Staff at public and hotel pools need the floor cleaned overnight without emptying the pool or standing over the job. They need a commercial robotic pool cleaner that scrubs and vacuums the floor by itself, and a caddy to wheel it to the pool edge and store it on.

The staff are not technicians. They lower the robot in, lift it out full of water, empty the dirt and rinse the filter, all by hand. Pool water is chlorinated or salted, up to 35 °C, and the machine often stands in the sun. Floors have shallow steps and hollows. Bathers and staff must be safe from electric shock and moving parts.

This is a mid-priced professional machine. Cost matters, but a breakdown in the season costs the pool more. Processes and suppliers are open.

| Need | Target or limit |
|---|---|
| Volume | 3,000 a year |
| Pool | up to 33 x 15 m, 0.5 to 4 m deep |
| Coverage | whole floor twice in a 4 h cycle |
| Water drawn through the filter | at least 30 m³/h |
| Particles held back | down to 60 µm |
| Dirt held | 3 kg |
| Scrubbing keeps contact over | 40 mm rises, 10 mm hollows |
| Robot's supply | 29 V DC, isolated from 100 to 240 V mains; 430 W rated |
| Robot's protection | IP68 |
| Robot's mass, with anything that goes into the pool | at most 28 kg |
| Lifting | 250 N up at each end together; 300 N hung from either end |
| Pump blades | out of reach of a 12 mm test finger, also with the filter out |
| Parked on the caddy | at most 1,100 long, 1,200 high; passes an 800 mm door |

---

**What the pool asks for**

The floor is 33 x 15 = 495 m², and two passes in 4 h means 248 m² an hour. With about 0.47 m scrubbed per pass, that needs 8.8 m/min before turns. I aim for 13.

Power comes first. A battery for 430 W over 4 h holds 1.7 kWh, some 11 kg at 150 Wh/kg. On a 20 kg robot that breaks the 28 kg limit, so a floating cable it is. The caddy carries the mains, so it stands 3.5 m behind the middle of one end, outside the zones that IEC 60364-7-702 draws round a pool. The far corner is then √(36.5² + 7.5²) = 37.3 m away, plus 4 m down. I take 42 m, about 5 kg.

Two 4 mm² cores drop 2 x 42 x 0.0175 / 4 x 14.7 A = 5.4 V, so 29 V at the deck leaves about 23.5 V for 24 V motors. The isolating supply is bought, rated IP54, and stays on the caddy.

**Moving and scrubbing with two motors**

Steering needs a separately driven left and right side. Separate brush motors would mean two more gearmotors of 1 kg each, two more sealed boxes and two more shaft seals at 4 m depth. That takes a 25 kg machine past 27. I let each track drive its own brushes instead.

The track is a bought T10 timing belt, 32 mm wide with 108 teeth, aramid cords and a tread. It runs round a 20-tooth pulley and two 38-tooth wheels. At 65 rpm it moves 200 mm a turn, which is 13 m/min. The wheels' toothed flanges keep it on from both sides, and one roller a side takes up the slack.

In each swinging arm, gears of 42, 26 and 21 teeth turn the brush at twice wheel speed, 68 rpm. An 80 mm brush then moves at 17 m/min against 13 of travel. It scrubs with 4 m/min of slip, which is gentle, but it costs no motor.

The gearmotor gives 3.5 Nm, or 6.65 Nm at the wheels. I allow 0.8 Nm for each of two brush halves; at 2:1 they take 3.2 Nm. The remaining 3.45 Nm over a 60.5 mm radius is 57 N of push a side, more than the tracks can grip. If one brush jams, the motor's 5 Nm peak puts 4.75 Nm on the pinion, 226 N at its pitch circle. Over a 10 mm face at module 2 that is about 35 MPa at the tooth root, which acetal, yielding near 65 MPa, stands for a short stall.

The arms hang 12° down and swing 24° up and 6° down. Over 115 mm the roller rises 48 mm and sinks 11.6 mm. A fixed roller would lose the floor at the first hollow. The roller is split in the middle, so each half follows its own track when the robot turns. A 10 mm steel pin, 389 mm long, runs in both halves and makes one beam of them.

**Water, and staying on the floor**

Dirt enters through a slot 17 x 129 mm at each end of the tub, 14 mm off the floor. At 17 m³/h each, the water moves at a little over 2 m/s there.

A plain filter cylinder the size of my cartridge has 0.12 m² of surface. Eighty pleats give about 0.53 m², and the water passes at 18 mm/s instead of 80. About 6 litres remain round the cartridge for dirt. The canister lifts out at the top by a wire bail, so nobody turns the robot over.

The pump motors stand inside the cartridge, in the space it leaves anyway. One large pump would need either a vertical outlet, which in 0.5 m of water blows at the surface 140 mm above it, or a leaning one, which pushes the robot sideways. Two pumps with outlets leaning 45° forward and back cancel sideways. Each jet gives 4.7 kg/s x 1.85 m/s = 8.7 N, so together they press the robot down with 12 N.

That matters, because I estimate only about 1.1 kg of net weight on the tracks under water. Two foam floats sit high under the shell, so that the robot rights itself as it sinks. Air trapped under the lid would float it off its tracks. Two 4.5 mm holes in the lid's liner and one in the rear outlet let it escape.

**Keeping water out**

Electronics and pump motors share one housing, a base and a tower, and each gearmotor has its own box. The main joints have a 2.5 mm O-ring in a 2 mm groove, a 20 % squeeze. At 4 m the pump base's 3 mm floor carries 0.04 MPa. As a clamped disc of 70 mm radius it sees 0.75 x 0.04 x (70/3)² = 16 MPa, which glass-filled polypropylene, breaking near 80 MPa, stands with room for creep.

The motors' metal necks and noses reach into the water, cool there, and hold the shaft seals true to their shafts. Arms, wheels and rollers run wet and have no seals.

**Lifting it out**

A robot full of water hangs from one end at 300 N. The rear grip sits 144 mm above the tub's shelf, so the pull makes 43 Nm there. I set the rear bumper on two braced pylons, each with two screws 30 mm apart in line with the pull. The front bumper stands on two heels, each with two screws 44 mm apart in the same line. The cable must not do the hauling: a 5 mm rope runs through a handle on the cable to two eyes in the tub, and comes taut first.

**Making 3,000 a year**

At this volume moulds pay for the plastic pieces:

- ASA for shell, tub, arms and caddy base, because of the sun.
- Glass-filled polypropylene for sealed housings, wheels and impellers.
- Acetal for gears and pulleys.
- Clear polycarbonate for the canister, so the dirt shows.

Walls are mostly near 3 mm, with draft, and screw posts are cored. Roller cores are sawn from PVC profile, and brush sleeves are moulded EPDM. Wet shafts are 316 steel: the roller shafts sawn from square bar, the wheel axles turned from hexagon. The caddy is bent and sawn aluminium tube, welded and powder coated, with laser-cut brackets. Motors, belts, bearings, seals, plugs, cartridge, supply and caddy wheels are bought.

**Cables and assembly**

Inside the shell the floating cable lies in a slack loop, passes a clamp and ends in a sealed plug on the pump base. Two thinner cables run from there to the drive boxes. Inside, the pump leads lie in a loop, so they plug in with the base beside the tower.

The pump unit is built and plugged on the bench and goes into the tub first. Side frames, drives, floats, wheels and tracks follow, then front bumper, shell, filter, lid and rear bumper. Arms, brushes and side panels come last, so worn brushes can be changed without opening anything sealed.

**Check against the brief**

The rounded lifting corners are still missing from the model below. They hold up its release.

- Volume: met; every process suits 3,000 a year.
- Pool: met. 41.3 m is needed and 42 m given; the robot is about 362 mm high.
- Coverage: 370 m² an hour makes almost three passes in 4 h. Met before turns; navigation is to be tested.
- Flow: to be tested; I expect 34 m³/h.
- Particles: to be tested. The fleece is 50 µm, but the liner's two bleed holes have 0.7 % of the pump ports' area and, left open, would let some water past the filter. They must stay to get the air out, so on each lies a flap of 0.5 mm rubber, glued down at one end, that air lifts and suction shuts; that the air still leaves is to be tested.
- Dirt: 3 kg of wet sand is about 2 litres of the 6. Met for room; flow when full is to be tested.
- Hollows: met, 11.6 mm with the robot level.
- Rises: missed for a moment. The roller's 48 mm of lift is enough while the robot is level. With only its front wheels up on a 40 mm step it stands 8° nose up, and at the arms' lower stop the front roller hangs about 4 mm clear of the floor. The nose rises to 16° as the step's edge reaches the robot's middle, 40 mm up in 140, and the track above the stop posts leaves no room for arms that sink so far. The rear roller has to make up for it: its arm lifts by up to 24°, so it keeps to the lower floor until the robot tips level, and then scrubs the strip that the front one missed. That is to be tested on a 40 mm step, but the miss stays open: the stop posts and track must make room for arms that sink further, or the buyer must agree to the rear roller alone.
- Supply: met. 14.7 A x 29 V = 426 W. All motors at their limits take 19.7 A of the supply's 20.7, a thin margin.
- IP68: to be tested at depth.
- Salt, chlorine and 35 °C: not shown. The gearmotors' anodised aluminium noses and the NBR seals need a long soak test.
- Mass: 25 kg with cable, an estimate to be weighed.
- Lifting: missed so far. I expect about 20 MPa in the ASA, and 30 in a few sharp corners. ASA yields near 45 MPa, and lower in the sun, so a crack there could drop the robot: those corners must be rounded until they too stay near 20. Which radius each one needs, and whether the parts beside it leave room, has to be worked out; then both ways of lifting are to be tested.
- Test finger: met. The widest circle between the guard's vanes is 11.7 mm, and the intake bars leave about 10 mm.
- Other moving parts: not shown. Tracks and brushes run open; a guard, or a cut-out for when the robot leaves the water, must be worked out.
- Electric shock: 29 V DC is under the 30 V that IEC 60364-7-702 allows in the water. Still open: the supply's maker must certify it as SELV, and the caddy needs a label to keep it unplugged within 3.5 m of the pool.
- Parked: met, about 920 long, 670 wide and 1,060 high.
- Cost: not costed; moulds, bought parts and assembly must be priced before release.

The weakest point is grip: some 23 N on the tracks has to pull the cable along. A heavier robot would grip better and be worse to lift. The cable's drag must be measured first; if the tracks slip, ballast can use the 3 kg or so left under the mass limit.

design.py (build123d, millimetres) builds the pieces and their assembly, and ends with product, the parts list, where each made piece names the folder of its shop programs. Its other words: bodies: what moves as one, the first standing still; joins: how the copies of a body hold; joints: a tree, each at 0 in the pose drawn; stops: copies that meet at the end of a range; loops: pins that close a linkage; couples: gears, screws, belts and cables; springs: their two ends; cables: drawn only; order: each copy with the way it comes from, and how far; show: about six seconds of the product at work; carries: the load of its use; yearly: how many are made in a year; spec: the ratings, loads, sizes and flows of such a product; drives: what moves each axis; tools: tool points with their payload. Part 1 of 4:

FILE: design.py
import math
from functools import cache

from build123d import *


# The robot's own frame: x forward, y to its left, z up from the underside of the tracks.
WALL = 3
DRAFT = 0.6
SEAM_GAP = 0.4
PILOT, CLEAR, BOSS_D = 3.3, 4.5, 9  # thread-forming screw 4.2
SMALL_PILOT, SMALL_CLEAR, SMALL_BOSS_D = 2.8, 3.8, 8  # thread-forming screw 3.5
WELL_BORE, WELL_D = 9, 14
PILOT_DEPTH, SEAT_LENGTH, LEAD_IN = 16, 8, 0.5

# Skin: lengthwise profiles over the shoulder, the valley and the lid's ridge
HALF_WIDTH, LEAN, LEAN_Z, EDGE_R, SKIN_FOOT = 288, 0.03, 120, 46, 10
TAIL = [(-299, 10), (-297, 90), (-295, 170), (-293, 225), (-291, 258), (-285, 281), (-272, 297), (-250, 303)]
STATIONS = [-215, -180, -145, -110, -75, -30, 25, 85, 130, 165, 195, 222, 243]
SHOULDER = [305, 306, 307, 308, 309, 309, 307, 303, 297, 287, 275, 258, 236]
VALLEY = [305, 306, 308, 310, 312, 313, 311, 303, 290, 275, 259, 239, 218]
RIDGE = [305, 309, 320, 338, 351, 352, 343, 327, 309, 291, 270, 245, 219]
NOSE = [(257, 198), (264, 165), (267, 125), (269, 70), (271, 10)]
RIDGE_Y, VALLEY_Y, SHOULDER_Y = 28, 115, 180

# Seams, seen from the side
SIDE_SEAM = [(-263, 245), (-137, 230), (-58, 213), (2, 198), (65, 201), (135, 191), (210, 169)]
FRONT_SEAM = [(203, 129), (204, 157), (210, 169), (226, 179), (243, 192), (256, 196), (320, 196)]
REAR_SEAM = [(-253, 320), (-254, 298), (-261, 280), (-263, 245), (-264, 195)]
REAR_HEM = [(-264, 195), (-290, 236), (-330, 240)]
PANEL_HEM = [(203, 136), (165, 145, 60), (120, 140, 50), (84, 104, 50), (77, 62), (71, 31, 6), (-33, 31, 6), (-68, 52), (-74, 100, 40), (-110, 137, 60), (-205, 149, 30), (-230, 163, 30), (-264, 195)]
BUMPER_FOOT = 129
FRONT_ARCH, FLARE_IN, FLARE_SLOPE = [(205, 0), (205, 118), *PANEL_HEM[1:5], (66, 0)], 281, 0.55  # the panel turns in round the front arm

# Top shell
OPENING_REAR, OPENING_FRONT, OPENING_HALF, OPENING_ARC, OPENING_R = -200, 191, 180, 340, 14
LEDGE, COLLAR = 2, 2.4
COLLAR_HEM, APRON_HALF, APRON_FOOT = [(-260, 268), (100, 268), (200, 243), (260, 243)], 85, 236
WELLS = [(229, 231, 215), (-206, 230, 262)]
TAB_X, TAB_Y, TAB_Z = 104, 150.5, 254
KEEPER_X, KEEPER_Y, KEEPER_Z, KEEPER_HALF, KEEPER_PLAY = -183, 110, 294, 9, 1.2  # the lid's pegs bear here before the latch can draw out of its catch
VENT_WIDTH = 2
VENTS = [(123, 165, 230), (181, 208, 230), (124, 165, 173), (182, 209, 169), (225, 234, 163), (-142, -110, 230), (-186, -159, 230), (-142, -110, 176), (-186, -159, 176), (-210, -201, 176)]
PANEL_SCREWS = [(-183, 207), (36, 186), (179, 170), (-43, 78), (35, 46)]
PANEL_SEAT = 272

# Bumpers
TONGUE = [(205, -86, 14), (252, -99, 8), (262, -122), (300, -122), (300, 122), (262, 122), (252, 99, 8), (205, 86, 14)]
GRIP_REAR, GRIP_FRONT, GRIP_HALF, GRIP_HEM = 215, 253, 69, 209
GRIP_FOOT, RAIL_X, RAIL_TOP = 180, 241, 196  # the rail that the fingers pull on
NOTCH_HALF, NOTCH_Z = 75, 146
WING = [(207, 270), (209, 297, 5), (278, 299, 48), (278, 240, 10), (258, 222), (235, 240)]
WING_TOP, WING_SLOPE, WING_FOOT = 167, 0.36, 136
FRONT_FIXINGS, FRONT_FIXING_TOP, FRONT_HEEL_TOP = [(199, 106), (243, 106), (243, 185)], 200, 190  # two in line with the pull on the grip, and one at the end
HANDLE_FRONT, HANDLE_HALF = -213, 91
SLOT_REAR, SLOT_FRONT, SLOT_HALF, SLOT_FOOT = -252, -226, 73, 276
REAR_FIXINGS, REAR_FIXING_Z, REAR_FIXING_TOP = [(-220, 80), (-250, 80), (-233, 185)], SLOT_FOOT, 294  # likewise
REAR_PAD, REAR_PAD_TOP = 2, 252

# Lid
LID_GAP, LID_SWING_ROOM, LID_OPEN = 1.5, (3.5, 2), 90  # the lid's front edge and front corners stand back, as they swing forward
LID_NOTCH_X, LID_NOTCH_Y = 180, (84, 100)
HINGE_X, HINGE_Z, HINGE_D, HINGE_PIN_LENGTH, CHEEK_Y, CHEEK_FOOT, CHEEK_TOP = 203, 209, 6, 60, (62, 88.5), 198, 226  # pins and cheeks
LINK_Y, LINK_WIDTH, LINK_HUB, LINK_INNER, LINK_OUTER, LINK_SPOKE = 108, 9, 34, 57, 73, 214
LINK_SEAT, LINK_FOOT, LINK_SPIGOT, LINK_SCREW_X, LINK_SCREW_SPAN, LINK_HEEL = 259, 4, 1.5, 145, 20, 173
LINK_SCREWS = [(LINK_SCREW_X, s * LINK_Y + t * LINK_SCREW_SPAN / 2) for s in (-1, 1) for t in (-1, 1)]
OUTLETS = {"front": (1, 85, 328.5, 18), "rear": (-1, -100, 344, 25)}  # way, x, z, slope of the seat
NOZZLE_D, NOZZLE_BORE, NOZZLE_RIM, NOZZLE_LEAN, NOZZLE_DROP = 62, 57, 76, 45, 2.5
LINER_R, LINER_Z, PLENUM_R, PLENUM_Z, PLENUM_PORT_D = 162, 274, 97, 293, 55
PLENUM_BLEEDS, NOZZLE_BLEED_Z = [(0, -80), (0, 80)], -16  # as the robot sinks, the air under liner and lid leaves by the rear outlet
BLEED_FLAP, BLEED_FLAP_T = (-5, 20, -5, 5), 0.5  # seen from its hole; the last 8 mm are glued down
LINER_SCREWS, LINER_SEAT = [(x, y) for x in (-70, 70) for y in (-112, 112)], 290
GASKETS = {"guard": (73, PLENUM_PORT_D, 6), "floor": (175, 160, 5)}  # soft EPDM foam rings, squeezed by a third along a narrow rib: outside, bore, thickness
LIP_TIPS, LIP_REACH, LIP_PRESS, LIP_T, LIP_BASE = {"rim": 157, "cartridge": 110}, 11, 1.2, 2, 6  # rubber lips that a few newtons bend, and that the suction presses on
LINER_STOP_R, LINER_STOP_ANGLES = 159.8, (60, 110, 240, 290)
LATCH_TRAVEL, LATCH_Z, LATCH_NOSE, LATCH_SCREW_X, LATCH_SCREW_Y = 6, 294, -197.5, -172, 50
THUMB_REAR, THUMB_FRONT, THUMB_HALF, THUMB_TOP = -192, -172, 38, 321
CATCH_TOP, CATCH_HALF, CATCH_RIBS, LATCH_BITE, LATCH_PLAY = 301.4, 34, range(-27, 28, 9), 3, 0.6
SPRING_D, SPRING_WIRE, SPRING_FITTED, SPRING_FREE, SPRING_PLAY = 7, 0.7, 22, 30, 0.7

# Tub
TUB_END, TUB_END_HALF, TUB_SIDE, TUB_SIDE_HALF, TUB_FOOT, TUB_TOP, TUB_DRAFT = 192, 84, 190, 108, 14, 144, 1
TUB = [(sx * x, sy * y, 10) for sx, sy in ((1, 1), (-1, 1), (-1, -1), (1, -1)) for x, y in [(TUB_END, TUB_END_HALF), (TUB_SIDE_HALF, TUB_SIDE)][::sx * sy]]
TUB_FLOOR = TUB_FOOT + WALL
SHELF_END, SHELF_STEP, SHELF_SIDE = 251, 170, 246
TUB_NOTCH_HALF, TUB_NOTCH_Z = 95, 128
SPOUT_REAR, SPOUT_FRONT, SPOUT_HALF = 159, 175, 64
GRILLE_Z, GRILLE_PITCH, GRILLE_COUNT = 58, 5.5, 19
GRILLE_SLOTS = [(16, 79, 9), (34, 75, 9), (71, 51, 14), (110, 48, 14)]  # y, z, length
FRAME_SCREWS = [(u, v) for u in (-92, 92) for v in (36, 108)]
DRAINS, DRAIN_D, DRAIN_FLAP_T = [(112, -78), (-112, -78)], 44, 1.5
BLEED_D, BLEED_R, BLEED_HOLES = 4.5, 11.5, 3  # the robot floods through these as it is lowered
ROPE_D, ROPE_EYES = 5, [(-238, s * 133) for s in (-1, 1)]
ROLLER_PASS, PYLON_BRACE_TOP = (222, 121), 230  # a raised roller passes under the gussets here; the shell's apron, over the braces
FLOAT_X, FLOAT_Y, FLOAT_SIZE = 176, 181, (84, 50, 88)
FLOAT_HEAD, FLOAT_CHIN, FLOAT_TOP, FLOAT_SLOPE = (-216, 0, -77, -4), 99, 144, (66, 20)  # high under the shell's shoulders, the floats' heads right the robot as it sinks
FLOAT_DRAFT, FLOAT_WELL_D = 1.5, 27
CLAMP_X, CLAMP_Y, CLAMP_Z, CLAMP_SPAN, CLAMP_BITE = -197, 123, 163, 32, 1.2
CLAMP_SCREWS = [(CLAMP_X, CLAMP_Y + s * CLAMP_SPAN / 2) for s in (-1, 1)]

# Each side has its own frame: u along the track, v up, w outward from the middle. The drive is at -u.
FRAME_IN, FRAME_OUT = 208, 212
FRAME = [(-120, 18, 10), (120, 18, 10), (162, 55, 14), (168, 144.2), (196, 144.2), (196, 242, 12), (-196, 242, 12), (-196, 144.2), (-168, 144.2), (-162, 55, 14)]
TRACK_PITCH, TRACK_TEETH, PITCH_LINE, TOOTH_H, TOOTH_ROOT, TOOTH_TIP = 10, 108, 0.93, 2.5, 5.3, 3.5  # timing belt T10, DIN 7721; its cords lie PITCH_LINE outside the wheels
TRACK_IN, TRACK_OUT, TRACK_PLAY = 219, 251, 0.5
GROOVE_H, GROOVE_MOUTH, GROOVE_FLOOR = 2.8, 6, 3.9  # for T10 teeth
WHEEL_U, WHEEL_V, WHEEL_TEETH, WHEEL_RIBS, WHEEL_FLANGE_H = 140, 64, 38, 6, 3.5
WHEEL_IN, WHEEL_FACE, WHEEL_HUB_D, HUB_FLATS, HUB_SHOULDER = 216, 254, 35.2, 32, 250
PULLEY_U, PULLEY_V, PULLEY_TEETH, PULLEY_IN = -92, 186, 20, 218
WHEEL_R, PULLEY_R = (teeth * TRACK_PITCH / math.tau - PITCH_LINE for teeth in (WHEEL_TEETH, PULLEY_TEETH))
TRACK_T = WHEEL_V - WHEEL_R  # the belt's back with its tread
TENSION_R, TENSION_V, TENSION_SEAT, TENSION_SLOT = 30, 140, 230, (-5, 10)  # the peg slides so far from where the track is taut
PEG_FOOT, PEG_FOOT_TOP, SERRATION, TENSION_BOLT = 36, 216.5, 1.5, 40
BEARING_BORE, BEARING_D, BEARING_W = 12, 28, 8  # ball bearing 6001
BEARING_SEAT = BEARING_D - 0.09  # the press only centres a bearing: shoulders, clips and washers keep it in
AXLE_ROOT, AXLE_NUT, AXLE_END, AXLE_FLATS, AXLE_SHOULDER_D, OUTER_BEARING = 169, 186, 286.2, 19, 16, 258
AXLE_TAPPED, AXLE_DRILLED = 13, 17

# Drive units
BOX_U, BOX_V, BOX_R, BOX_LIP, COVER_LIP, BOX_RING_BORE = (-215, -61), (158, 236), 12, 3, 9, 138
COVER_IN, BOX_RIM = TAB_Y - WALL / 2, TAB_Y + WALL / 2
BOX_MID = sum(BOX_V) / 2
BOX_EARS = [(u, BOX_MID + s * 46) for u in (-200, -138, -76) for s in (-1, 1)]
BOX_FIXINGS = [(-186, 227), (-164, 167), (-76, 227), (-70, 167)]  # all clear of the track
MOTOR_EARS, MOTOR_EAR_SEAT = [(-122, 168), (-104, 227), (-75, 208)], 191
WORM_CENTRES, WORM_W, DRIVE_MOTOR_D = 25, 174, 42
NOSE_D, NOSE_END, NOSE_RING_W, NOSE_COLLAR_END = 30, 217, 210, 214  # the gearbox's nose stands out into the water, which cools it
DRIVE_SHAFT_D, DRIVE_SHAFT_END, DRIVE_SEAL_D, DRIVE_PIN, DRIVE_PIN_W = 12, 238, 22, (4, 28), 222
BOX_GLAND_V, BOX_GLAND_W = 214, 172
SEAL_H, SMALL_CORD, SMALL_GROOVE = 7, 2, (2.7, 1.6)  # shaft seals; the O-rings of the motors, with their grooves' width and depth

# Brush arms
ARM_LENGTH, ARM_HUB_R, ARM_TIP_R, ARM_IN, ARM_OUT = 115, 55, 29, 257, 290
ARM_DROOP, ARM_LIFT, ARM_DROP = 12, 24, 6  # on level ground; from there up over a step, and down into a hollow
STOP_R, STOP_WIDTH, STOP_ROOT, STOP_POST_D = 74, 12, 26, 9.7
MODULE, HUB_TEETH, IDLER_TEETH, PINION_TEETH, GEAR_WIDTH, GEAR_MID = 2, 42, 26, 21, 10, 274
IDLER_X = MODULE * (HUB_TEETH + IDLER_TEETH) / 2
HUB_JOURNAL, IDLER_POST, PINION_JOURNAL = 40, 12, 19
ARM_SCREWS, ARM_LUG_R, ARM_LUG_ANGLE, ARM_LUG_TOP = [(92, -23), (92, 23)], 58, 140, 281
ARM_LUG_SEAT = ARM_IN + 1.5  # the lugs' screws are sunk, clear of the wheel's face
TIE_SEAT, IDLER_POST_END = 285, 282
ARM_SLOT_X, ARM_SLOT = 124, (3, 9)
SHAFT_SQUARE, SHAFT_ROOT, SHAFT_END, ROLLER_GAP = 10, 195, 305, 0.9
CENTRE_PIN_D, CENTRE_PIN_END = 10, SHAFT_ROOT - 0.3  # a steel rod that runs in both halves of a roller
SHAFT_TAPPED, SHAFT_DRILLED, CROSS_PIN_D, CROSS_PIN_AT = 13, 16, 3, 228
ROLLER_R, SLEEVE_R, CORE_FLATS, SLEEVE_LENGTH, SLEEVES, FIN_STARTS, FIN_PITCHES = 40, 21, 36, 59, 4, 4, 3
SLEEVE_FLATS = 35  # stretched over the core
CORE_END, ROLLER_COLLAR_D, ROLLER_COLLAR_RIM = ARM_IN - 1, 44, 54
BRUSH_R, BRUSH_IN, BRUSH_OUT, BRUSH_FINS = ROLLER_R, 292, 316, 22

# Pump unit
PUMP_X, GUARD_D, GUARD_TOP, GUARD_VANES, VANE_T = 41, 62, 286, 10, 2.2  # no finger passes between the vanes
DECK_R, DECK_Z, DECK_RIM = 79, 238, 262
DECK_SCREWS = [(x, y) for x in (-52, 52) for y in (-36, 36)]
BASE_FLATS, FLANGE_R, FLANGE_Z, FLANGE_T, FLANGE_SCREW_R = 146, 96, 58, 4.4, 90.5
O_RING_BORE, O_RING_CORD, GROOVE_WIDTH, GROOVE_DEPTH = 160, 2.5, 3.4, 2
SEAL_OVERSIZE, SEAL_RIB_R, SEAL_RIB_TOP = 0.3, 83, 66.7
TOWER_R, TOWER_STEP, TOWER_HALF, TOWER_CORNER, TOWER_TOP, INTAKE_BARS = 79, 84, (78, 49), 42, 218, 32
PUMP_FACE, PUMP_D, PUMP_LENGTH, PUMP_SHAFT_D, PUMP_SHAFT_END = TOWER_TOP - WALL, 60, 105, 8, 254
NECK_D, NECK_TOP, PUMP_SEAL_D, PUMP_RING_BORE, PUMP_DOWEL_D, PUMP_DOWEL_Y = 25, 233, 16, 30, 3, 25.5  # neck and nut lie in the pump's stream, which cools them
IMPELLER_R, BLADE_SWEEP, BLADE_ARC, BLADE_H = 27.5, -74, -14, 16  # left-handed blades
PORT_Z, SUPPLY_PORT, DRIVE_PORTS = 36, 135, (225, 45)
SOCKET_COLLAR, SOCKET_END, PLUG_END, SHEATH_D = 3.5, 15, 44, 11  # the floating cable ends in its inner sheath
BOARD_R, BOARD_Z, BOARD_T, BOARD_SCREWS = 58, 29, 1.6, [(51, 0), (0, 51), (-51, 0), (0, -51)]
TERMINALS = {"supply": (SUPPLY_PORT, 46), "right drive": (DRIVE_PORTS[0], 46), "left drive": (DRIVE_PORTS[1], 46), "front pump": (331, 46), "rear pump": (299, 46), "data": (188, 40)}
LEAD_BEND, LEAD_ARCH, DRIVE_PLUG_PITCH = 11, 37, 3.96  # the leads arch over the upright plugs, XT60 and JST VH

# Filter
CAN_R, CAN_FOOT, CAN_TOP = 158, 73, 269
RISER_END, RISER_HALF, RISER_TOP, WINDOW_FOOT, HOOD_ARC = 184, 72, 251, 236, 36  # the inlet ducts under the hoods
HOOD_SCREWS = [(x, s * 84) for x in (146, 175) for s in (-1, 1)]
BAIL_R, BAIL_D, BAIL_BEND, BAIL_TIP, BAIL_ANGLE, BAIL_SWING, LUG_R = 166, 4, 6, 184, -44, 178, 174
BAIL_Z, BAIL_THREAD = CAN_TOP + BAIL_D / 2, 9
FLAP_X, FLAP_Z, FLAP_HALF, FLAP_PIN_D, FLAP_OPEN = 176, 79.3, 66.4, 3, 85
CLIPS, CLIP_R, CLIP_Z, CLIP_HALF, CLIP_T, CLIP_BARB = 4, 156.8, 95, 8, 2, 0.8  # thumb clips of the bottom
CARTRIDGE_R, CARTRIDGE_BORE_R, CARTRIDGE_CAP, CARTRIDGE_TOP, PLEATS = 116, 86, 16, CAN_TOP - 0.5, 80
CAN_DRAINS, CAN_DRAIN_R, SCREEN_D, SCREEN_T = 6, 133.5, 34, 1

# Caddy, in the floor's frame
PARKED = Pos(-4, 0, 94) * Rot(0, 2.5, 0)
POST_X, POST_Y, TUBE_D, TUBE_WALL, HANDLE_Z, HANDLE_BEND = -354, 237, 32, 2, 1043, 60
LEG_D, LEG_TOP, STUB_D, STUB_FOOT, STUB_TOP, HANDLE_BOLTS = 38, 178, 27, 130, 330, (210, 297)
LEG_SOCKET_D, LEG_GROOVE_D = 27.5, 33.5  # the stub is welded in the groove, and the bead dressed flush under the base
CRADLE_FRONT, CRADLE_Y, CRADLE_BEND, FOOT_Y, FOOT_D, CAP_H = 266, 235, 85, 135, 30, 6
ROD_D, HOOK_X, HOOK_LOW, HOOK_HIGH, HOOK_BEND, CROSSBAR_Z = 16, -166, 814, 938, 32, 624
GUSSET, PLATE_T = (65, 52), 5
CART_X, CART_R, CART_Y, CART_WIDTH = -530, 100, 299, 38
CART_AXLE_D, SPACER_D = 12, 18
BASE_HEM, BASE_DECK, BASE_BEAM, BOARD_HEM, MUDGUARD_R, MUDGUARD_END = 112, 135, 181, 92, 124, 128
SUPPLY_AT, SUPPLY_SIZE, SUPPLY_SCREW_Y = (-450, 85), (110, 270, 195), 100
CABLE_D, COIL_AT, COIL_TURNS = 14, (-262, 0, 730), 23
FLOAT_ENDS, HANDLE_AT, HANDLE_PIN_D, HANDLE_PIN_AT, SADDLE_HALF = (-46, 50), 57, 5, (11.5, -13.5), 19
HANDLE_BAR, HANDLE_GRIP, HANDLE_T, HANDLE_SPAN, HANDLE_LUG = 17, 60, 14, 52, 5

QUADRANTS = [(1, 1), (-1, 1), (-1, -1), (1, -1)]


def tan(angle):
    return math.tan(math.radians(angle))


def polar(r, angle):
    return r * math.cos(math.radians(angle)), r * math.sin(math.radians(angle))


def rect(x0, x1, y0, y1, r=0):
    return [(x0, y0, r), (x1, y0, r), (x1, y1, r), (x0, y1, r)]


def regular(flats, sides, r=0):
    return [(*polar(flats / 2 / math.cos(math.pi / sides), (k + 0.5) * 360 / sides), r) for k in range(sides)]


def outline(points, grow=0, z=0):
    """A closed polygon through (x, y) or (x, y, corner radius), grown outward by grow."""
    if sum(a[0] * b[1] - a[1] * b[0] for a, b in zip(points, points[1:] + points[:1])) < 0:
        points = points[::-1]
    spots, edges, ends = [Vector(p[0], p[1], z) for p in points], [], []
    for k, p in enumerate(spots):
        a, b = (p - spots[k - 1]).normalized(), (spots[(k + 1) % len(spots)] - p).normalized()
        turn = math.atan2(a.cross(b).Z, a.dot(b))
        out = (a + b).normalized().cross(Vector(0, 0, 1))
        p += out * grow / math.cos(turn / 2)
        r = max(points[k][2] + grow * math.copysign(1, turn), 0.3) if points[k][2:] and points[k][2] else 0
        reach = r * abs(math.tan(turn / 2))
        ends.append((p - a * reach, p - out * math.copysign(r / math.cos(turn / 2) - r, turn) if r else None, p + b * reach))
    for corner, following in zip(ends, ends[1:] + ends[:1]):
        if corner[1] is not None:
            edges.append(Edge.make_three_point_arc(*corner))
        edges.append(Edge.make_line(corner[2], following[0]))
    return Wire(edges)


def drafted(shape, z0, z1, draft=DRAFT, grow=0):
    """An outline (its points, or a function of grow and z) drawn from z0 to z1; it narrows by draft on the way."""
    wire = shape if callable(shape) else lambda g, z: outline(shape, g, z)
    if not draft:
        return Solid.extrude(Face(wire(grow, z0)), (0, 0, z1 - z0))
    return Solid.make_loft([wire(grow, z0), wire(grow - abs(z1 - z0) * tan(draft), z1)], ruled=True)


def block(x0, x1, y0, y1, z0, z1):
    return drafted(rect(x0, x1, y0, y1), z0, z1, 0)


def across(points, y0=-340, y1=340, grow=0):
    """A side view (x, z) drawn through from y0 to y1."""
    return Plane.XZ * drafted(points, -y1, -y0, 0, grow)


def turned(points, at=(0, 0)):
    """A profile (r, z) turned about an upright axis."""
    return Solid.revolve(Plane.XZ * Face(outline(points)), 360, Axis.Z).moved(Location((*at, 0)))


def peg(d, z0, z1, at=(0, 0), draft=DRAFT):
    """A round boss or core pin, d across at its root z0."""
    return turned([(0, z0), (d / 2, z0), (d / 2 - abs(z1 - z0) * tan(draft), z1), (0, z1)], at)


def bore(d, z0, z1, at=(0, 0)):
    return peg(d, z0, z1, at, 0)


def counterbore(d, floor, mouth, at=(0, 0)):
    """A seat for a bearing or a seal, with a lead-in at its mouth."""
    neck = mouth - math.copysign(LEAD_IN, mouth - floor)
    return turned([(0, floor), (d / 2, floor), (d / 2, neck), (d / 2 + LEAD_IN, mouth), (0, mouth)], at)


def drilled(d, mouth, end, point=118):
    return turned([(0, mouth), (d / 2, mouth), (d / 2, end), (0, end + math.copysign(d / 2 / tan(point / 2), end - mouth))])


def pilot(d, mouth, end, at=(0, 0)):
    """A cored hole for a thread-forming screw, d across at half its depth."""
    return peg(d + abs(end - mouth) * tan(DRAFT), mouth, end, at)


def rib(a, b, z0, z1, t=2.4, draft=DRAFT):
    """A rib from a to b in plan, t thick at its root z0."""
    a, b = Vector(a), Vector(b)
    n = (b - a).normalized().cross(Vector(0, 0, t / 2))
    return drafted([(p.X, p.Y) for p in (a + n, b + n, b - n, a - n)], z0, z1, draft)


def post(z0, z1, at, grow=0):
    """A tall screw post from its root z0 to its tip at z1, for post_room to hollow; the taller, the more it tapers."""
    neck, root = z1 - PILOT_DEPTH, post_root(z0, z1)
    return turned([(0, z0), (root + 2.5 + grow, z0), (7 + grow, neck - 2), (5 + grow, neck + 2), (4.8 + grow, z1 + grow), (0, z1 + grow)], at)


def post_root(z0, z1):
    return 4.5 + (z1 - z0) * tan((z1 - z0) / 100 + 0.2)


def post_room(z0, z1, at):
    neck = z1 - PILOT_DEPTH
    return turned([(0, z0), (post_root(z0, z1), z0), (4.5, neck - 3), (PILOT / 2 + 0.1, neck), (PILOT / 2 - 0.07, z1), (0, z1)], at)


def well_room(floor, top, at):
    """The room for a sunk screw: its head lies WALL above floor."""
    way = math.copysign(1, top - floor)
    return [peg(WELL_BORE, floor + way * WALL, top, at, -DRAFT), bore(CLEAR, floor - way, floor + way * (WALL + 1), at)]


def cut(*tools):
    for tool in tools:
        add(tool, mode=Mode.SUBTRACT)


def blend(y, a, b):
    t = min(max((abs(y) - a) / (b - a), 0), 1)
    return t * t * (3 - 2 * t)


def skin_section(y, wall, inset):
    """The lengthwise profile at y, wall under the skin, and drawn in by inset where the edge rounds off."""
    down, out = blend(y, RIDGE_Y, VALLEY_Y), blend(y, VALLEY_Y, SHOULDER_Y)
    top = [(x, r + (v - r) * down + (s - v) * out) for x, s, v, r in zip(STATIONS, SHOULDER, VALLEY, RIDGE)]
    line = [Vector(x, 0, z) for x, z in TAIL + top + [(NOSE[0][0] + 3 * out, NOSE[0][1])] + NOSE[1:]]
    ways = [(b - a).normalized() for a, b in zip(line, line[1:])]
    line = [p - (a + b).normalized().cross(Vector(0, 1, 0)) * wall for p, a, b in zip(line, ways[:1] + ways, ways + ways[-1:])]
    x0, x1, rise = TAIL[0][0], NOSE[-1][0], max(SHOULDER) - LEAN_Z
    line = [(p.X + inset * (x0 + x1 - 2 * p.X) / (x1 - x0), p.Z - inset * max(p.Z - LEAN_Z, 0) / rise) for p in line]
    line[0], line[-1] = (line[0][0], SKIN_FOOT - wall), (line[-1][0], SKIN_FOOT - wall)
    points = [Vector(x, y * (1 - LEAN * (z - LEAN_Z) / HALF_WIDTH), z) for x, z in line]
    guide = TAIL + list(zip(STATIONS, SHOULDER)) + NOSE
    run = [sum(math.dist(a, b) for a, b in zip(guide[:k], guide[1:k + 1])) for k in range(len(guide))]
    return Wire([Edge.make_spline(points, parameters=run), Edge.make_line(points[-1], points[0])])


@cache
def skin(wall=0):
    """The body that shell, lid, panels and bumpers are cut from; with wall, the room under it."""
    flat, r = HALF_WIDTH - EDGE_R, EDGE_R - wall
    half = [(flat * k / 14, 0) for k in range(15)] + [(flat + polar(r, a)[1], r - polar(r, a)[0]) for a in (21, 42, 63, 84)]
    return Solid.make_loft([skin_section(y, wall, inset) for y, inset in [(-y, i) for y, i in half[:0:-1]] + half])


def opening_outline(grow, z, short=0, narrow=0):
    """short and narrow draw its front in."""
    r, x0, x1 = OPENING_ARC + grow, OPENING_REAR - grow, OPENING_FRONT + grow - short
    y0, y1 = (math.sqrt(r * r - x * x) - OPENING_ARC + OPENING_HALF - less for x, less in ((x0, 0), (x1, narrow)))
    sides = [Edge.make_three_point_arc((x0, s * y0, z), (0, s * (OPENING_HALF + grow), z), (x1, s * y1, z)) for s in (-1, 1)]
    face = Face(Wire([sides[0], Edge.make_line((x1, -y1, z), (x1, y1, z)), sides[1], Edge.make_line((x0, y0, z), (x0, -y0, z))]))
    return face.fillet_2d(OPENING_R + grow, face.vertices()).outer_wire()


def opening(grow):
    return drafted(opening_outline, 370, 230, DRAFT, grow + 0.7)


def tongue(grow):
    return drafted(TONGUE, 190, 290, 2, grow + 1.5)


def handle_block(grow):
    return drafted(rect(-320, HANDLE_FRONT, -HANDLE_HALF, HANDLE_HALF, 10), 285, 330, 0, grow)


def under_shell():
    return across([(-340, 245), *SIDE_SEAM, *FRONT_SEAM[3:], (320, 0), (-340, 0)])


def behind_shell(grow=0):
    return across([*REAR_SEAM, (-266, 100), (-350, 100), (-350, 320)], grow=grow)


def bumper_band(grow=0):
    return across([(202, 100), *FRONT_SEAM[1:], (320, 100)], grow=grow)


def bumper_foot():
    return Plane.YZ * drafted([(-330, 0), (330, 0), (330, WING_FOOT), (220, BUMPER_FOOT), (-220, BUMPER_FOOT), (-330, WING_FOOT)], 150, 330, 0)


def bumper_notch(grow=0):
    return Plane.YZ * drafted([(-NOTCH_HALF - 6, 100), (NOTCH_HALF + 6, 100), (NOTCH_HALF - 3, NOTCH_Z, 3), (3 - NOTCH_HALF, NOTCH_Z, 3)], 240, 300, 0, grow)


def wings(wall):
    top = [(190, 100), (300, 100), *((x, WING_TOP - 1.1 * wall - WING_SLOPE * (x - 205)) for x in (300, 190))]
    return [(drafted([(p[0], s * p[1], *p[2:]) for p in WING], 120 - wall, 172, 2, -wall) & across(top)).solid() for s in (-1, 1)]


def outlet_seat(name):
    way, x, z, slope = OUTLETS[name]
    return Pos(x, 0, z) * Rot(0, way * slope, 0)


def track_path(tension_u):
    """The track's pitch line, wheel by wheel: centre, signed radius, the heading on arrival, the turn, and the run from the start."""
    wheels = [((WHEEL_U, WHEEL_V), WHEEL_R), ((tension_u, TENSION_V), -TENSION_R - TRACK_T), ((PULLEY_U, PULLEY_V), PULLEY_R), ((-WHEEL_U, WHEEL_V), WHEEL_R)]
    wheels, spans = [(centre, r + PITCH_LINE) for centre, r in wheels], []
    for (a, ra), (b, rb) in zip(wheels, wheels[1:] + wheels[:1]):
        d = math.dist(a, b)
        spans.append((math.atan2(b[1] - a[1], b[0] - a[0]) - math.asin((rb - ra) / d), math.sqrt(d * d - (rb - ra) ** 2)))
    path, run = [], 0
    for k, (centre, r) in enumerate(wheels):
        turn = math.copysign((spans[k][0] - spans[k - 1][0]) * math.copysign(1, r) % math.tau, r)
        path.append((centre, r, spans[k - 1][0], turn, run))
        run += turn * r + spans[k][1]
    return path, run


def taut_at():
    """Where the tension roller takes up the belt's length."""
    u = 0
    for _ in range(30):
        u += track_path(u)[1] - TRACK_TEETH * TRACK_PITCH
    return u


TENSIONER = (taut_at(), TENSION_V)
TRACK_PATH, TRACK_LENGTH = track_path(TENSIONER[0])


def on_track(run, out=0):
    """The point so far along the track, and out from its inner face."""
    run %= TRACK_LENGTH
    (u, v), r, heading, turn, start = [w for w in TRACK_PATH if w[4] <= run][-1]
    arc = min(run - start, turn * r)
    a, straight, reach = heading + arc / r, run - start - arc, r - PITCH_LINE + out
    return u + reach * math.sin(a) + straight * math.cos(a), v - reach * math.cos(a) + straight * math.sin(a)


def groove_angle(k):
    """Where a tooth of the track lies on its k-th wheel."""
    (u, v), r, _, turn, start = TRACK_PATH[k]
    p = on_track(round((start + turn * r / 2) / TRACK_PITCH) * TRACK_PITCH)
    return math.degrees(math.atan2(p[1] - v, p[0] - u))


def sprocket(r, teeth):
    """The outline of a pulley that the track's teeth fit, with a groove on +x."""
    floor, mouth = (math.degrees(width / 2 / radius) for width, radius in ((GROOVE_FLOOR, r - GROOVE_H), (GROOVE_MOUTH, r)))
    return [polar(radius, k * 360 / teeth + a) for k in range(teeth) for radius, a in ((r, -mouth), (r - GROOVE_H, -floor), (r - GROOVE_H, floor), (r, mouth))]


def serrations(count, half):
    """Teeth on the frame's outer face, and the frame under them: count of them each way along u, and half as long as they are in v."""
    teeth = [(k * SERRATION / 2, FRAME_OUT + k % 2 * SERRATION / 2) for k in range(-2 * count, 2 * count + 1)]
    return across([(teeth[0][0], FRAME_OUT - 1), *teeth, (teeth[-1][0], FRAME_OUT - 1)], -half, half)


def gear_outline(teeth):
    """Involute teeth of 20 degrees, with one on +x and 0.3 of backlash."""
    pitch = MODULE * teeth / 2
    base, root, tip = pitch * math.cos(math.radians(20)), pitch - 1.25 * MODULE, pitch + MODULE
    involute = lambda r: math.degrees(math.sqrt(max(r * r / base ** 2 - 1, 0)) - math.acos(min(base / r, 1)))
    half = lambda r: 90 / teeth - math.degrees(0.075 / pitch) + involute(pitch) - involute(r)
    flank, edges = [root, (root + pitch) / 2, pitch, (pitch + tip) / 2, tip], []
    for k in range(teeth):
        a = k * 360 / teeth
        up, down = [Vector(polar(r, a - half(r))) for r in flank], [Vector(polar(r, a + half(r))) for r in flank[::-1]]
        edges += [Edge.make_spline(up), Edge.make_line(up[-1], down[0]), Edge.make_spline(down), Edge.make_line(down[-1], polar(root, a + 360 / teeth - half(root)))]
    return Face(Wire(edges))


def teardrop(grow, z):
    a = math.degrees(math.acos((ARM_HUB_R - ARM_TIP_R) / ARM_LENGTH))
    hub = [Vector(*polar(ARM_HUB_R + grow, t), z) for t in (a, 180, -a)]
    tip = [Vector(*polar(ARM_TIP_R + grow, t), z) + Vector(ARM_LENGTH, 0) for t in (-a, 0, a)]
    return Wire([Edge.make_three_point_arc(*hub), Edge.make_line(hub[2], tip[0]), Edge.make_three_point_arc(*tip), Edge.make_line(tip[2], hub[0])])


def sector(r0, r1, a0, a1, z=0):
    inner, outer = ([Vector(*polar(r, a), z) for a in (a0, (a0 + a1) / 2, a1)] for r in (r0, r1))
    return Face(Wire([Edge.make_three_point_arc(*outer), Edge.make_line(outer[2], inner[2]), Edge.make_three_point_arc(*inner[::-1]), Edge.make_line(inner[0], outer[0])]))


def twisted(face, height, angle):
    return Solid.extrude_linear_with_rotation(face, (0, 0, face.center().Z), (0, 0, height), angle)


def flatted(d, flat):
    """The outline of a shaft or bore with one flat on +x."""
    def wire(grow, z):
        r, x = d / 2 + grow, flat + grow
        a, b = ((x, s * math.sqrt(r * r - x * x), z) for s in (1, -1))
        return Wire([Edge.make_three_point_arc(a, (-r, 0, z), b), Edge.make_line(b, a)])
    return wire


def seat_hole(shape, floor, mouth, straight=SEAT_LENGTH):
    """A moulded seat, or the spigot that fits it: straight at its floor, with draft from there to its mouth."""
    step = floor + math.copysign(straight, mouth - floor)
    return [drafted(shape, floor, step, 0), drafted(shape, step, mouth, -DRAFT)]


# ---- Covers

def keeper_outline(s):
    return [(OPENING_REAR - 2, s * (KEEPER_Y - 15)), (KEEPER_X + 15, s * (KEEPER_Y - 15), 6), (KEEPER_X + 15, s * (KEEPER_Y + 27)), (KEEPER_X - 12, s * (KEEPER_Y + 11)), (OPENING_REAR - 2, s * KEEPER_Y)]


def collar_room():
    """The collar reaches down to its hem, and behind the filter to the apron's foot."""
    return across([*COLLAR_HEM, (260, 380), (-260, 380)]) + drafted(rect(-260, OPENING_REAR + 10, -APRON_HALF, APRON_HALF), COLLAR_HEM[0][1] + 1, APRON_FOOT, 2)


def collar_notches():
    """The collar is left out under the keepers, and recessed under the catch."""
    recess = drafted(rect(OPENING_REAR + 1, OPENING_REAR + 15, -CATCH_HALF - 1, CATCH_HALF + 1), APRON_FOOT - 1, LATCH_Z + LATCH_PLAY)
    return [drafted(keeper_outline(s), 262, KEEPER_Z - WALL, 2, 6) for s in (-1, 1)] + [recess]


def catch():
    """The latch rides down the ribs, and springs under the bar."""
    root, tip, under = OPENING_REAR + 1, LATCH_NOSE + LATCH_BITE, LATCH_Z + LATCH_PLAY
    ramp = across([(root - 1, under), (tip, under), (tip, under + 2), (OPENING_REAR + LEDGE + 0.5, CATCH_TOP), (root - 1, CATCH_TOP)])
    return [block(root, tip, -CATCH_HALF, CATCH_HALF, under, under + 2)] + [rib((root, y), (tip + 1, y), under + 1, CATCH_TOP, 2.4) & ramp for y in CATCH_RIBS]


def tab_leg(sx, sy, z):
    lean = (z - TAB_Z - WALL) * tan(DRAFT)
    return outline([(sx * (TAB_X + u * 8), sy * (TAB_Y + lean + v - 2.5 * u)) for u, v in ((-1, 10), (1, 10), (1, 13), (-1, 13))], 0, z)


def tab_rib(sx, sy, side):
    """One of the two ribs that make a channel of a tab's leg."""
    leg = 11.5 - 2.1 * side
    return Solid.make_loft([outline([(sx * (TAB_X + 6.6 * side + u * t / 2), sy * (TAB_Y + v)) for u, v in ((-1, toe), (1, toe), (1, leg), (-1, leg))], 0, z)
                            for t, toe, z in ((2.4, -2, TAB_Z + WALL), (1.6, leg - 4, 290))], ruled=True)


@cache
def make_top_shell():
    wells = [(x, s * y, z) for x, y, z in WELLS for s in (-1, 1)]
    collar = opening(COLLAR) & collar_room()
    stays = [rib((OPENING_FRONT + 1, s * LINK_Y), (OPENING_FRONT + 25, s * LINK_Y), COLLAR_HEM[-1][1] + 3, 280, 2, -DRAFT) for s in (-1, 1)]  # behind the stops of the hinge links
    with BuildPart() as shell:
        add(skin())
        cut(skin(WALL) - [collar, *stays, *(peg(WELL_D + 1, z, 320, (x, y), -DRAFT) for x, y, z in wells)])
        cut(under_shell(), behind_shell(), tongue(0), handle_block(0))
        cut(opening(-LEDGE), opening(0) - skin(WALL + 0.5), collar_notches())
        add(catch())
        for sx, sy in QUADRANTS:
            add(drafted([(sx * (TAB_X + u * 8), sy * (TAB_Y + v), r) for u, v, r in ((-1, -7, 4), (1, -7, 4), (1, 10.5, 0), (-1, 15.5, 0))], TAB_Z, TAB_Z + WALL, 0))
            add([Solid.make_loft([tab_leg(sx, sy, z) for z in (TAB_Z + WALL, 290)], ruled=True), tab_rib(sx, sy, -1), tab_rib(sx, sy, 1)])
            cut(bore(CLEAR, TAB_Z, TAB_Z + WALL, (sx * TAB_X, sy * TAB_Y)))
        for s in (-1, 1):
            add(drafted(keeper_outline(s), KEEPER_Z - WALL, KEEPER_Z, 0))
            cut(drafted(rect(KEEPER_X - KEEPER_HALF, KEEPER_X + KEEPER_HALF, s * KEEPER_Y - 4, s * KEEPER_Y + 4, 1), KEEPER_Z - 5, KEEPER_Z + 1, 0))
        cut([room for x, y, z in wells for room in well_room(z, 330, (x, y))] + [peg(12, z + 20, 330, (x, y), -DRAFT) for x, y, z in wells])
        cut([block(a, b, s * y - VENT_WIDTH / 2, s * y + VENT_WIDTH / 2, 230, 320) for a, b, y in VENTS for s in (-1, 1)])
    return shell.part


def arch_flare(wall):
    """What the blend round the front arch takes from the skin; with wall, from the room under it."""
    return Plane.XZ * Solid.make_loft([outline(FRONT_ARCH, grow, FLARE_IN + FLARE_SLOPE * grow - wall * math.hypot(1, FLARE_SLOPE)) for grow in (-16, 26)], ruled=True)


@cache
def make_right_panel():
    rear = [(x + SEAM_GAP, z) for x, z, *_ in (PANEL_HEM[-1], SIDE_SEAM[0])]
    edge = [rear[0], (rear[1][0], rear[1][1] - SEAM_GAP), *((x, z - SEAM_GAP) for x, z in SIDE_SEAM[1:-1]), (209, 168.7), (203.6, 157), *PANEL_HEM[:-1]]
    with BuildPart() as panel:
        add(skin() & across(edge, -340, -250))
        cut(arch_flare(0), skin(WALL) - arch_flare(WALL) - [Plane.XZ * peg(WELL_D, PANEL_SEAT, 300, at, -DRAFT) for at in PANEL_SCREWS])
        cut([Plane.XZ * room for at in PANEL_SCREWS for room in well_room(PANEL_SEAT, 300, at)])
    return panel.part


def make_left_panel():
    with BuildPart() as panel:
        add(make_right_panel())
        mirror(about=Plane.XZ, mode=Mode.REPLACE)
    return panel.part


def bumper_reach():
    """The front bumper reaches back under the shell with the cheeks that carry the lid's hinge pins, and with its heels."""
    (x, y), _, _ = FRONT_FIXINGS
    return block(HINGE_X - 13, HINGE_X + 23, -CHEEK_Y[1] - 6, CHEEK_Y[1] + 6, GRIP_FOOT - 5, CHEEK_TOP) + block(x - WELL_BORE, GRIP_FRONT, -y - WELL_BORE, y + WELL_BORE, 100, FRONT_HEEL_TOP)


def grip_room():
    """The pocket for the fingers, which go down behind the rail."""
    rail = across([(RAIL_X, GRIP_FOOT - 1), (RAIL_X + 0.3, RAIL_TOP, 4), (GRIP_FRONT + 5, RAIL_TOP), (GRIP_FRONT + 5, GRIP_FOOT - 1)])
    return drafted(rect(GRIP_REAR, GRIP_FRONT, -GRIP_HALF, GRIP_HALF, 5), GRIP_FOOT, 281, -DRAFT, -0.4) - rail


@cache
def make_front_bumper():
    fixings, (heel, toe, _) = [(x, s * y) for x, y in FRONT_FIXINGS for s in (-1, 1)], FRONT_FIXINGS
    pocket = drafted(rect(GRIP_REAR - WALL, 290, -GRIP_HALF - WALL, GRIP_HALF + WALL, 8), GRIP_FOOT, 280, -DRAFT, -0.4) - drafted(rect(RAIL_X + WALL, 300, 1 - GRIP_HALF, GRIP_HALF - 1), GRIP_FOOT - 1, RAIL_TOP - WALL)
    cheeks = [rib((HINGE_X - 9, s * y), (end, s * y), CHEEK_FOOT, 280, 2.6, -DRAFT) for y, end in zip(CHEEK_Y, (GRIP_REAR - 1, 280)) for s in (-1, 1)]
    stays = [rib((x, s * y), (x + 30, s * y), TUB_TOP + 8, FRONT_FIXING_TOP, 1.6, -DRAFT) for x, y in FRONT_FIXINGS[1:] for s in (-1, 1)]
    webs = [rib((heel[0], s * heel[1]), (toe[0], s * toe[1]), TUB_TOP, FRONT_FIXING_TOP, 2.2, -DRAFT) for s in (-1, 1)]
    ties = [rib((RAIL_X + 2, s * (GRIP_HALF + 1)), (heel[0], s * heel[1]), GRIP_FOOT - 14, 280, 1.8, -DRAFT) for s in (-1, 1)]  # they lead the pull on the rail into the heels
    with BuildPart() as bumper:
        add([skin(), *wings(0)])
        cut(skin(WALL) + wings(WALL) - [pocket, *cheeks] - stays - webs - ties - [peg(WELL_D, TUB_TOP, FRONT_FIXING_TOP, at, -DRAFT) for at in fixings])
        add(bumper_band(-SEAM_GAP) + tongue(-SEAM_GAP) + bumper_reach(), mode=Mode.INTERSECT)
        cut(bumper_foot(), bumper_notch(), grip_room())
        cut(drafted(rect(GRIP_REAR - 6, GRIP_REAR + 3, 4 - CHEEK_Y[0], CHEEK_Y[0] - 4), GRIP_FOOT - 1, GRIP_HEM, 2))  # the hinge pins are reached under this hem
        cut([room for at in fixings for room in well_room(TUB_TOP, FRONT_FIXING_TOP + 0.5, at)])
        cut(Plane.XZ * bore(HINGE_D + 0.2, -100, 100, (HINGE_X, HINGE_Z)))
    return bumper.part


def rear_bumper_room(grow):
    """What the rear bumper may fill: behind the shell, its handle, and under the shell its bosses."""
    return behind_shell(grow) + handle_block(grow) + block(-300, HANDLE_FRONT + grow, -200, 200, 100, REAR_FIXING_TOP) + block(-300, REAR_SEAM[1][0] + grow, -200, 200, 100, REAR_SEAM[1][1] + 1)


def under_rear_bumper():
    return across([(-250, 173), *REAR_HEM, (-330, 50), (-250, 50)])


def rear_pads():
    """A raised pad on each corner, open to the hem."""
    return [skin(-REAR_PAD) & drafted(rect(-300, REAR_SEAM[-1][0] - 1, s * 264, s * 300), 180, REAR_PAD_TOP, 2) for s in (-1, 1)]


@cache
def make_rear_bumper():
    fixings = [(x, s * y) for x, y in REAR_FIXINGS for s in (-1, 1)]
    slot = rect(SLOT_REAR, SLOT_FRONT, -SLOT_HALF, SLOT_HALF, 10)
    stays = [rib((x, s * y), (-310, s * y), REAR_FIXING_Z, 320, 2, -DRAFT) for x, y in REAR_FIXINGS[::2] for s in (-1, 1)]
    stays += [rib((SLOT_REAR - 1, y), (-310, y), SLOT_FOOT + 4, 320, 1.6, -DRAFT) for y in (-40, 0, 40)]  # inside the grip
    with BuildPart() as bumper:
        add([skin(), *rear_pads()])
        add(rear_bumper_room(-SEAM_GAP), mode=Mode.INTERSECT)
        cut(skin(WALL) - [drafted(slot, SLOT_FOOT, 320, -DRAFT, 2.6), *stays] - [peg(BOSS_D, REAR_FIXING_Z, 320, at, -DRAFT) for at in fixings])
        cut(under_rear_bumper())
        cut(drafted(slot, SLOT_FOOT - 1, 320))
        cut([peg(PILOT + 0.15, REAR_FIXING_Z, 300, at) for at in fixings])
        grooves = [block(x - 0.75, x + 0.75, -SLOT_HALF, SLOT_HALF, 280, 320) for x in (-258, -263, -268)]
        cut(Compound(grooves) - skin(WALL).moved(Location((-0.8, 0, 2.3))))
    return bumper.part


# ---- Lid

def outlet_mounds(wall):
    r = NOZZLE_RIM / 2 + 1 - wall / 2
    return [outlet_seat(name) * turned([(0, -wall), (r, -wall), (r + 13, -wall - 16), (0, -wall - 16)]) for name in OUTLETS]

@cache
def make_lid():
    seats = [outlet_seat(name) for name in OUTLETS]
    thumb_slot = rect(THUMB_REAR - 1, THUMB_FRONT + LATCH_TRAVEL + 1, -THUMB_HALF - 1, THUMB_HALF + 1, 9)
    latch_screws = [(LATCH_SCREW_X, s * LATCH_SCREW_Y) for s in (-1, 1)]
    below = [peg(SMALL_BOSS_D - 1, z, 360, at, -DRAFT) - peg(SMALL_PILOT + 0.1, z, 360, at) for z, spots in ((LINER_SEAT, LINER_SCREWS), (LINK_SEAT - LINK_SPIGOT, LINK_SCREWS)) for at in spots]
    below += [rib((LINK_SCREW_X - 4, s * LINK_Y), (LINK_HEEL, s * LINK_Y), LINK_SEAT, 360, 2.4, -DRAFT) for s in (-1, 1)]  # the links' feet bear on these ribs
    below += [peg(SMALL_BOSS_D, LATCH_Z + 0.3, 360, (x, y), -DRAFT) + rib((THUMB_REAR, y), (x + 15, y), LATCH_Z + 0.3, 360, 2.2, -DRAFT) for x, y in latch_screws]  # the latch slides under these ribs
    below += [rib((KEEPER_X, s * KEEPER_Y - 8), (KEEPER_X, s * KEEPER_Y + 8), KEEPER_Z, 360, 2.2, -DRAFT) for s in (-1, 1)]
    below += [rib((THUMB_FRONT + SPRING_FITTED + 1.2, -4), (THUMB_FRONT + SPRING_FITTED + 1.2, 4), LATCH_Z + 0.5, 360, 2.4, -DRAFT)]
    below += [rib((THUMB_FRONT + LATCH_TRAVEL + 2, 0), (THUMB_FRONT + SPRING_FITTED + 1.2, 0), LATCH_Z + SPRING_D + SPRING_PLAY, 360, 2.4, -DRAFT)]  # it keeps the spring down in the latch's channel
    toe, tip = KEEPER_X + KEEPER_HALF - KEEPER_PLAY, KEEPER_Z - 12
    lead_in = across([(toe - 20, tip), (toe - 3, tip), (toe + 3, tip + 20), (toe + 3, 360), (toe - 20, 360)])
    pegs = [rib((KEEPER_X - 5, s * KEEPER_Y), (toe, s * KEEPER_Y), tip, 360, 2.6, -DRAFT) & lead_in for s in (-1, 1)]
    with BuildPart() as lid:
        add(skin() & drafted(lambda grow, z: opening_outline(grow, z, *LID_SWING_ROOM), 370, 230, DRAFT, 0.7 - LID_GAP))
        add(outlet_mounds(0))
        cut([seat * peg(NOZZLE_RIM + 1, 0, 10, draft=-30) for seat in seats])
        cut(skin(WALL) + outlet_mounds(WALL) - below - pegs)
        add([bore(6, LATCH_Z - WALL - 0.3, LATCH_Z + 1, at) for at in latch_screws])
        for _, x, z, slope in OUTLETS.values():
            with BuildSketch(Plane.XY.offset(z - 25)):
                with Locations((x, 0)):
                    Ellipse(polar(NOZZLE_RIM / 2 - 0.8, slope)[0], NOZZLE_D / 2 + 1)
            extrude(amount=50, mode=Mode.SUBTRACT)
        cut(drafted(thumb_slot, 296, 340, 0), [drafted(rect(LID_NOTCH_X, OPENING_FRONT + 5, s * LID_NOTCH_Y[0], s * LID_NOTCH_Y[1], 2), 250, 290, -DRAFT) for s in (-1, 1)])
        cut([pilot(SMALL_PILOT, LATCH_Z - WALL - 0.3, 304.5, at) for at in latch_screws])
    return lid.part


def nozzle_place(name):
    way, x, z, _ = OUTLETS[name]
    return Pos(x, 0, z - NOZZLE_DROP) * Rot(0, 0, 90 - 90 * way) * Rot(0, NOZZLE_LEAN, 0)


def nozzle_faces(name):
    """Where the flange's underside and the foot lie, seen from the nozzle's axis."""
    _, _, z, slope = OUTLETS[name]
    upright = Rot(0, -NOZZLE_LEAN, 0) * Pos(0, 0, NOZZLE_DROP)
    return upright * Rot(0, slope, 0), upright * Pos(0, 0, PLENUM_Z - z)


def nozzle(name):
    seat, foot = nozzle_faces(name)
    with BuildPart() as part:
        add(peg(NOZZLE_D + 0.6, 30, -115))
        with BuildSketch(Plane(seat)):
            Ellipse(NOZZLE_RIM / 2, NOZZLE_RIM / 2 - 3)
        extrude(amount=2, dir=(0, 0, 1))
        cut(seat * bore(200, 1.6, 80), foot * bore(400, -120, 0), peg(NOZZLE_BORE + 0.6, 31, -116))
    return part.part


def make_front_nozzle():
    return nozzle("front")


def make_rear_nozzle():
    with BuildPart() as part:
        add(nozzle("rear"))
        with BuildSketch(Plane.YZ):
            with Locations((0, NOZZLE_BLEED_Z)):
                Circle(BLEED_D / 2)
        extrude(amount=-NOZZLE_RIM / 2, mode=Mode.SUBTRACT)
    return part.part


def liner_body(wall):
    """The liner's underside with wall = 0, its upper side with WALL."""
    return turned([(0, LINER_Z - 5), (LINER_R + 5, LINER_Z - 5), (LINER_R + 5, LINER_Z + wall), (PLENUM_R - WALL + wall + 1, LINER_Z + wall), (PLENUM_R - WALL + wall, PLENUM_Z - WALL + wall), (0, PLENUM_Z - WALL + wall)])


def make_lid_liner():
    with BuildPart() as liner:
        add(liner_body(WALL) & bore(2 * LINER_R, LINER_Z, 300))
        add(turned([(LINER_R - 2.4, LINER_Z + 1), (LINER_R, LINER_Z + 1), (LINER_R - 0.2, LINER_Z + 6), (LINER_R - 2.2, LINER_Z + 6)]))
        add([rib(polar(PLENUM_R, a), polar(LINER_R - 1, a), LINER_Z + 1, LINER_Z + 6, 2) for a in range(15, 360, 30)])
        add([peg(WELL_D, LINER_SEAT, LINER_Z, at, -DRAFT) for at in LINER_SCREWS])
        cut(liner_body(0))
        add([peg(4, LINER_Z, CAN_TOP + 0.3, polar(LINER_STOP_R, a)) for a in LINER_STOP_ANGLES])  # they keep the canister down on its gasket
        cut([bore(PLENUM_PORT_D, PLENUM_Z - WALL, PLENUM_Z, (s * PUMP_X, 0)) for s in (-1, 1)])
        cut([bore(BLEED_D, PLENUM_Z - WALL, PLENUM_Z, at) for at in PLENUM_BLEEDS])
        cut([room for at in LINER_SCREWS for room in well_room(LINER_SEAT, LINER_Z, at)])
    return liner.part


def make_bleed_flap():
    """Air lifts its free end off the hole in the liner; the pumps' suction draws it shut."""
    with BuildPart() as flap:
        add(drafted(rect(*BLEED_FLAP, 2), 0, BLEED_FLAP_T, 0))
    return flap.part


def lip_gasket(tip, seat):
    """A flat base to glue under the liner, and a lip that slopes outward from it, down to its seat."""
    root, drop = tip - LIP_REACH, LINER_Z - seat + LIP_PRESS
    lip = LIP_T * math.hypot(1, (drop - LIP_T) / LIP_REACH)
    with BuildPart() as gasket:
        with BuildSketch(Plane.XZ):
            Polygon((root - LIP_BASE, 0), (root + 1, 0), (tip, drop - lip), (tip, drop), (root + 1, lip), (root - LIP_BASE, lip), align=None)
        revolve(axis=Axis.Z)
    return gasket.part


def make_rim_gasket():
    return lip_gasket(LIP_TIPS["rim"], CAN_TOP)


def make_cartridge_gasket():
    return lip_gasket(LIP_TIPS["cartridge"], CARTRIDGE_TOP)


def make_guard_gasket():
    return ring(*GASKETS["guard"])


def link_side(inset, start):
    """The link's arc from the angle start, and its spoke."""
    spoke = Face(outline([(0, -5), (80, -12), (80, 12), (0, 5)], -inset)) & Face(Wire.make_circle(LINK_OUTER - inset))
    return (sector(LINK_INNER + inset, LINK_OUTER - inset, start, LINK_SPOKE) + Rot(0, 0, LINK_SPOKE) * spoke.face()).face()


def link_holes():
    """The screws' holes in the link's foot, with sockets that the lid's bosses stand in."""
    top = LINK_SEAT - HINGE_Z
    return [Plane.XZ * bore(d, -top - 1, depth - top, (LINK_SCREW_X - HINGE_X, s * LINK_SCREW_SPAN / 2)) for d, depth in ((SMALL_CLEAR, LINK_FOOT + 1), (SMALL_BOSS_D - 0.8, LINK_SPIGOT)) for s in (-1, 1)]


def make_hinge_link():
    """Seen from the right, about its pin. With the lid open, its spoke lies against the shell's collar."""
    top, toe, half, web = LINK_SEAT - HINGE_Z, LINK_SCREW_X - HINGE_X - 6, LINK_WIDTH / 2, 2
    with BuildPart() as link:
        with BuildSketch():
            add(link_side(0, 110))
        extrude(amount=half, both=True)
        cut([Solid.extrude(Pos(0, 0, s * web) * link_side(2.5, 110), (0, 0, s * half)) for s in (-1, 1)])
        add(drafted([(toe, top), (toe, top - LINK_FOOT - 2), polar(LINK_OUTER - 1, 160), polar(LINK_OUTER - 4, 135)], -web, web, 0))
        add([block(toe, LINK_HEEL - HINGE_X - 4, top - LINK_FOOT, top, -half, half)] + [drafted(rect(toe, toe + 13, top - LINK_FOOT, top + 1), 0, s * (LINK_SCREW_SPAN / 2 + 6)) for s in (-1, 1)])
        add([peg(12, 0, s * LINK_HUB / 2) for s in (-1, 1)])
        cut(block(-100, 0, top, 100, -20, 20), block(LINK_HEEL - HINGE_X - 1, 0, top - 6, 100, -20, 20), bore(HINGE_D, -LINK_HUB / 2, LINK_HUB / 2))
        cut(link_holes())
    return link.part


def make_latch():
    foot, half = LATCH_Z - WALL, LATCH_SCREW_Y + 8
    thumb = rect(THUMB_REAR, THUMB_FRONT, -THUMB_HALF, THUMB_HALF, 8)
    with BuildPart() as latch:
        add(drafted([(THUMB_REAR - 1, -half, 4), (-157, -half, 4), (-157, -8), (-147, -8, 2), (-147, 8, 2), (-157, 8), (-157, half, 4), (THUMB_REAR - 1, half, 4)], foot, LATCH_Z, 0))
        add(across([(LATCH_NOSE, LATCH_Z), (LATCH_NOSE, LATCH_Z - 0.6), (LATCH_NOSE + 4, foot), (THUMB_REAR, foot), (THUMB_REAR, LATCH_Z)], -30, 30))
        ramp = across([(LATCH_NOSE, LATCH_Z - 0.6), (THUMB_REAR + 2, foot - 7), (THUMB_REAR + WALL, foot - 7), (THUMB_REAR + WALL, LATCH_Z - 0.6)])
        add([rib((LATCH_NOSE - 1, y), (THUMB_REAR + 2.4, y), LATCH_Z - 0.6, foot - 7, 2.4) & ramp for y in CATCH_RIBS])  # they meet the catch's ribs
        add(drafted(thumb, LATCH_Z, THUMB_TOP, 1.5))
        fillet(latch.edges().group_by(Axis.Z)[-1], 4)
        add([rib((THUMB_FRONT - 1, s * (SPRING_D / 2 + 2.2)), (-148, s * (SPRING_D / 2 + 2.2)), LATCH_Z, LATCH_Z + 7, 2) for s in (-1, 1)])
        cut(drafted(thumb, foot, THUMB_TOP - 2.6, 1.5, -2.5))
        with BuildSketch(Plane.XY.offset(foot)):
            with Locations([(LATCH_SCREW_X - LATCH_TRAVEL / 2, s * LATCH_SCREW_Y) for s in (-1, 1)]):
                SlotOverall(LATCH_TRAVEL + 6.1, 6.4)
        extrude(amount=WALL, mode=Mode.SUBTRACT)
    return latch.part


def make_latch_spring():
    return ring(SPRING_D, SPRING_D - 2 * SPRING_WIRE, SPRING_FITTED)


# ---- Chassis

TUB_POSTS = [(x, s * y, TUB_TOP - WALL, z) for x, y, z in WELLS for s in (-1, 1)]
TUB_POSTS += [(s * TAB_X, -s * TAB_Y, TUB_FOOT, TAB_Z) for s in (-1, 1)] + [(s * FLOAT_X, -s * FLOAT_Y, TUB_TOP - WALL, TUB_TOP + FLOAT_SIZE[2]) for s in (-1, 1)]
PUMP_FIXINGS = [polar(FLANGE_SCREW_R, a) for a in range(0, 360, 90)]
TUB_POSTS += [(x, y, TUB_FOOT, FLANGE_Z - FLANGE_T) for x, y in PUMP_FIXINGS]
FLANGE_SCREWS = [polar(FLANGE_SCREW_R, 22.5 + a) for a in range(0, 360, 45)]


def tub_body(wall):
    return drafted(TUB, TUB_TOP + 1, TUB_FOOT + wall, TUB_DRAFT, -wall)


def spouts(wall):
    return [drafted(rect(s * SPOUT_REAR, s * SPOUT_FRONT, -SPOUT_HALF, SPOUT_HALF, 4), CAN_FOOT, TUB_FOOT, -DRAFT, wall) for s in (-1, 1)]


def drain_ports(z):
    """Four openings round a drain flap's screw, through a floor whose underside is at z."""
    return [Solid.extrude(sector(7, SCREEN_D / 2 - 1.5, a + 12, a + 78, z), (0, 0, WALL)) for a in range(0, 360, 90)]
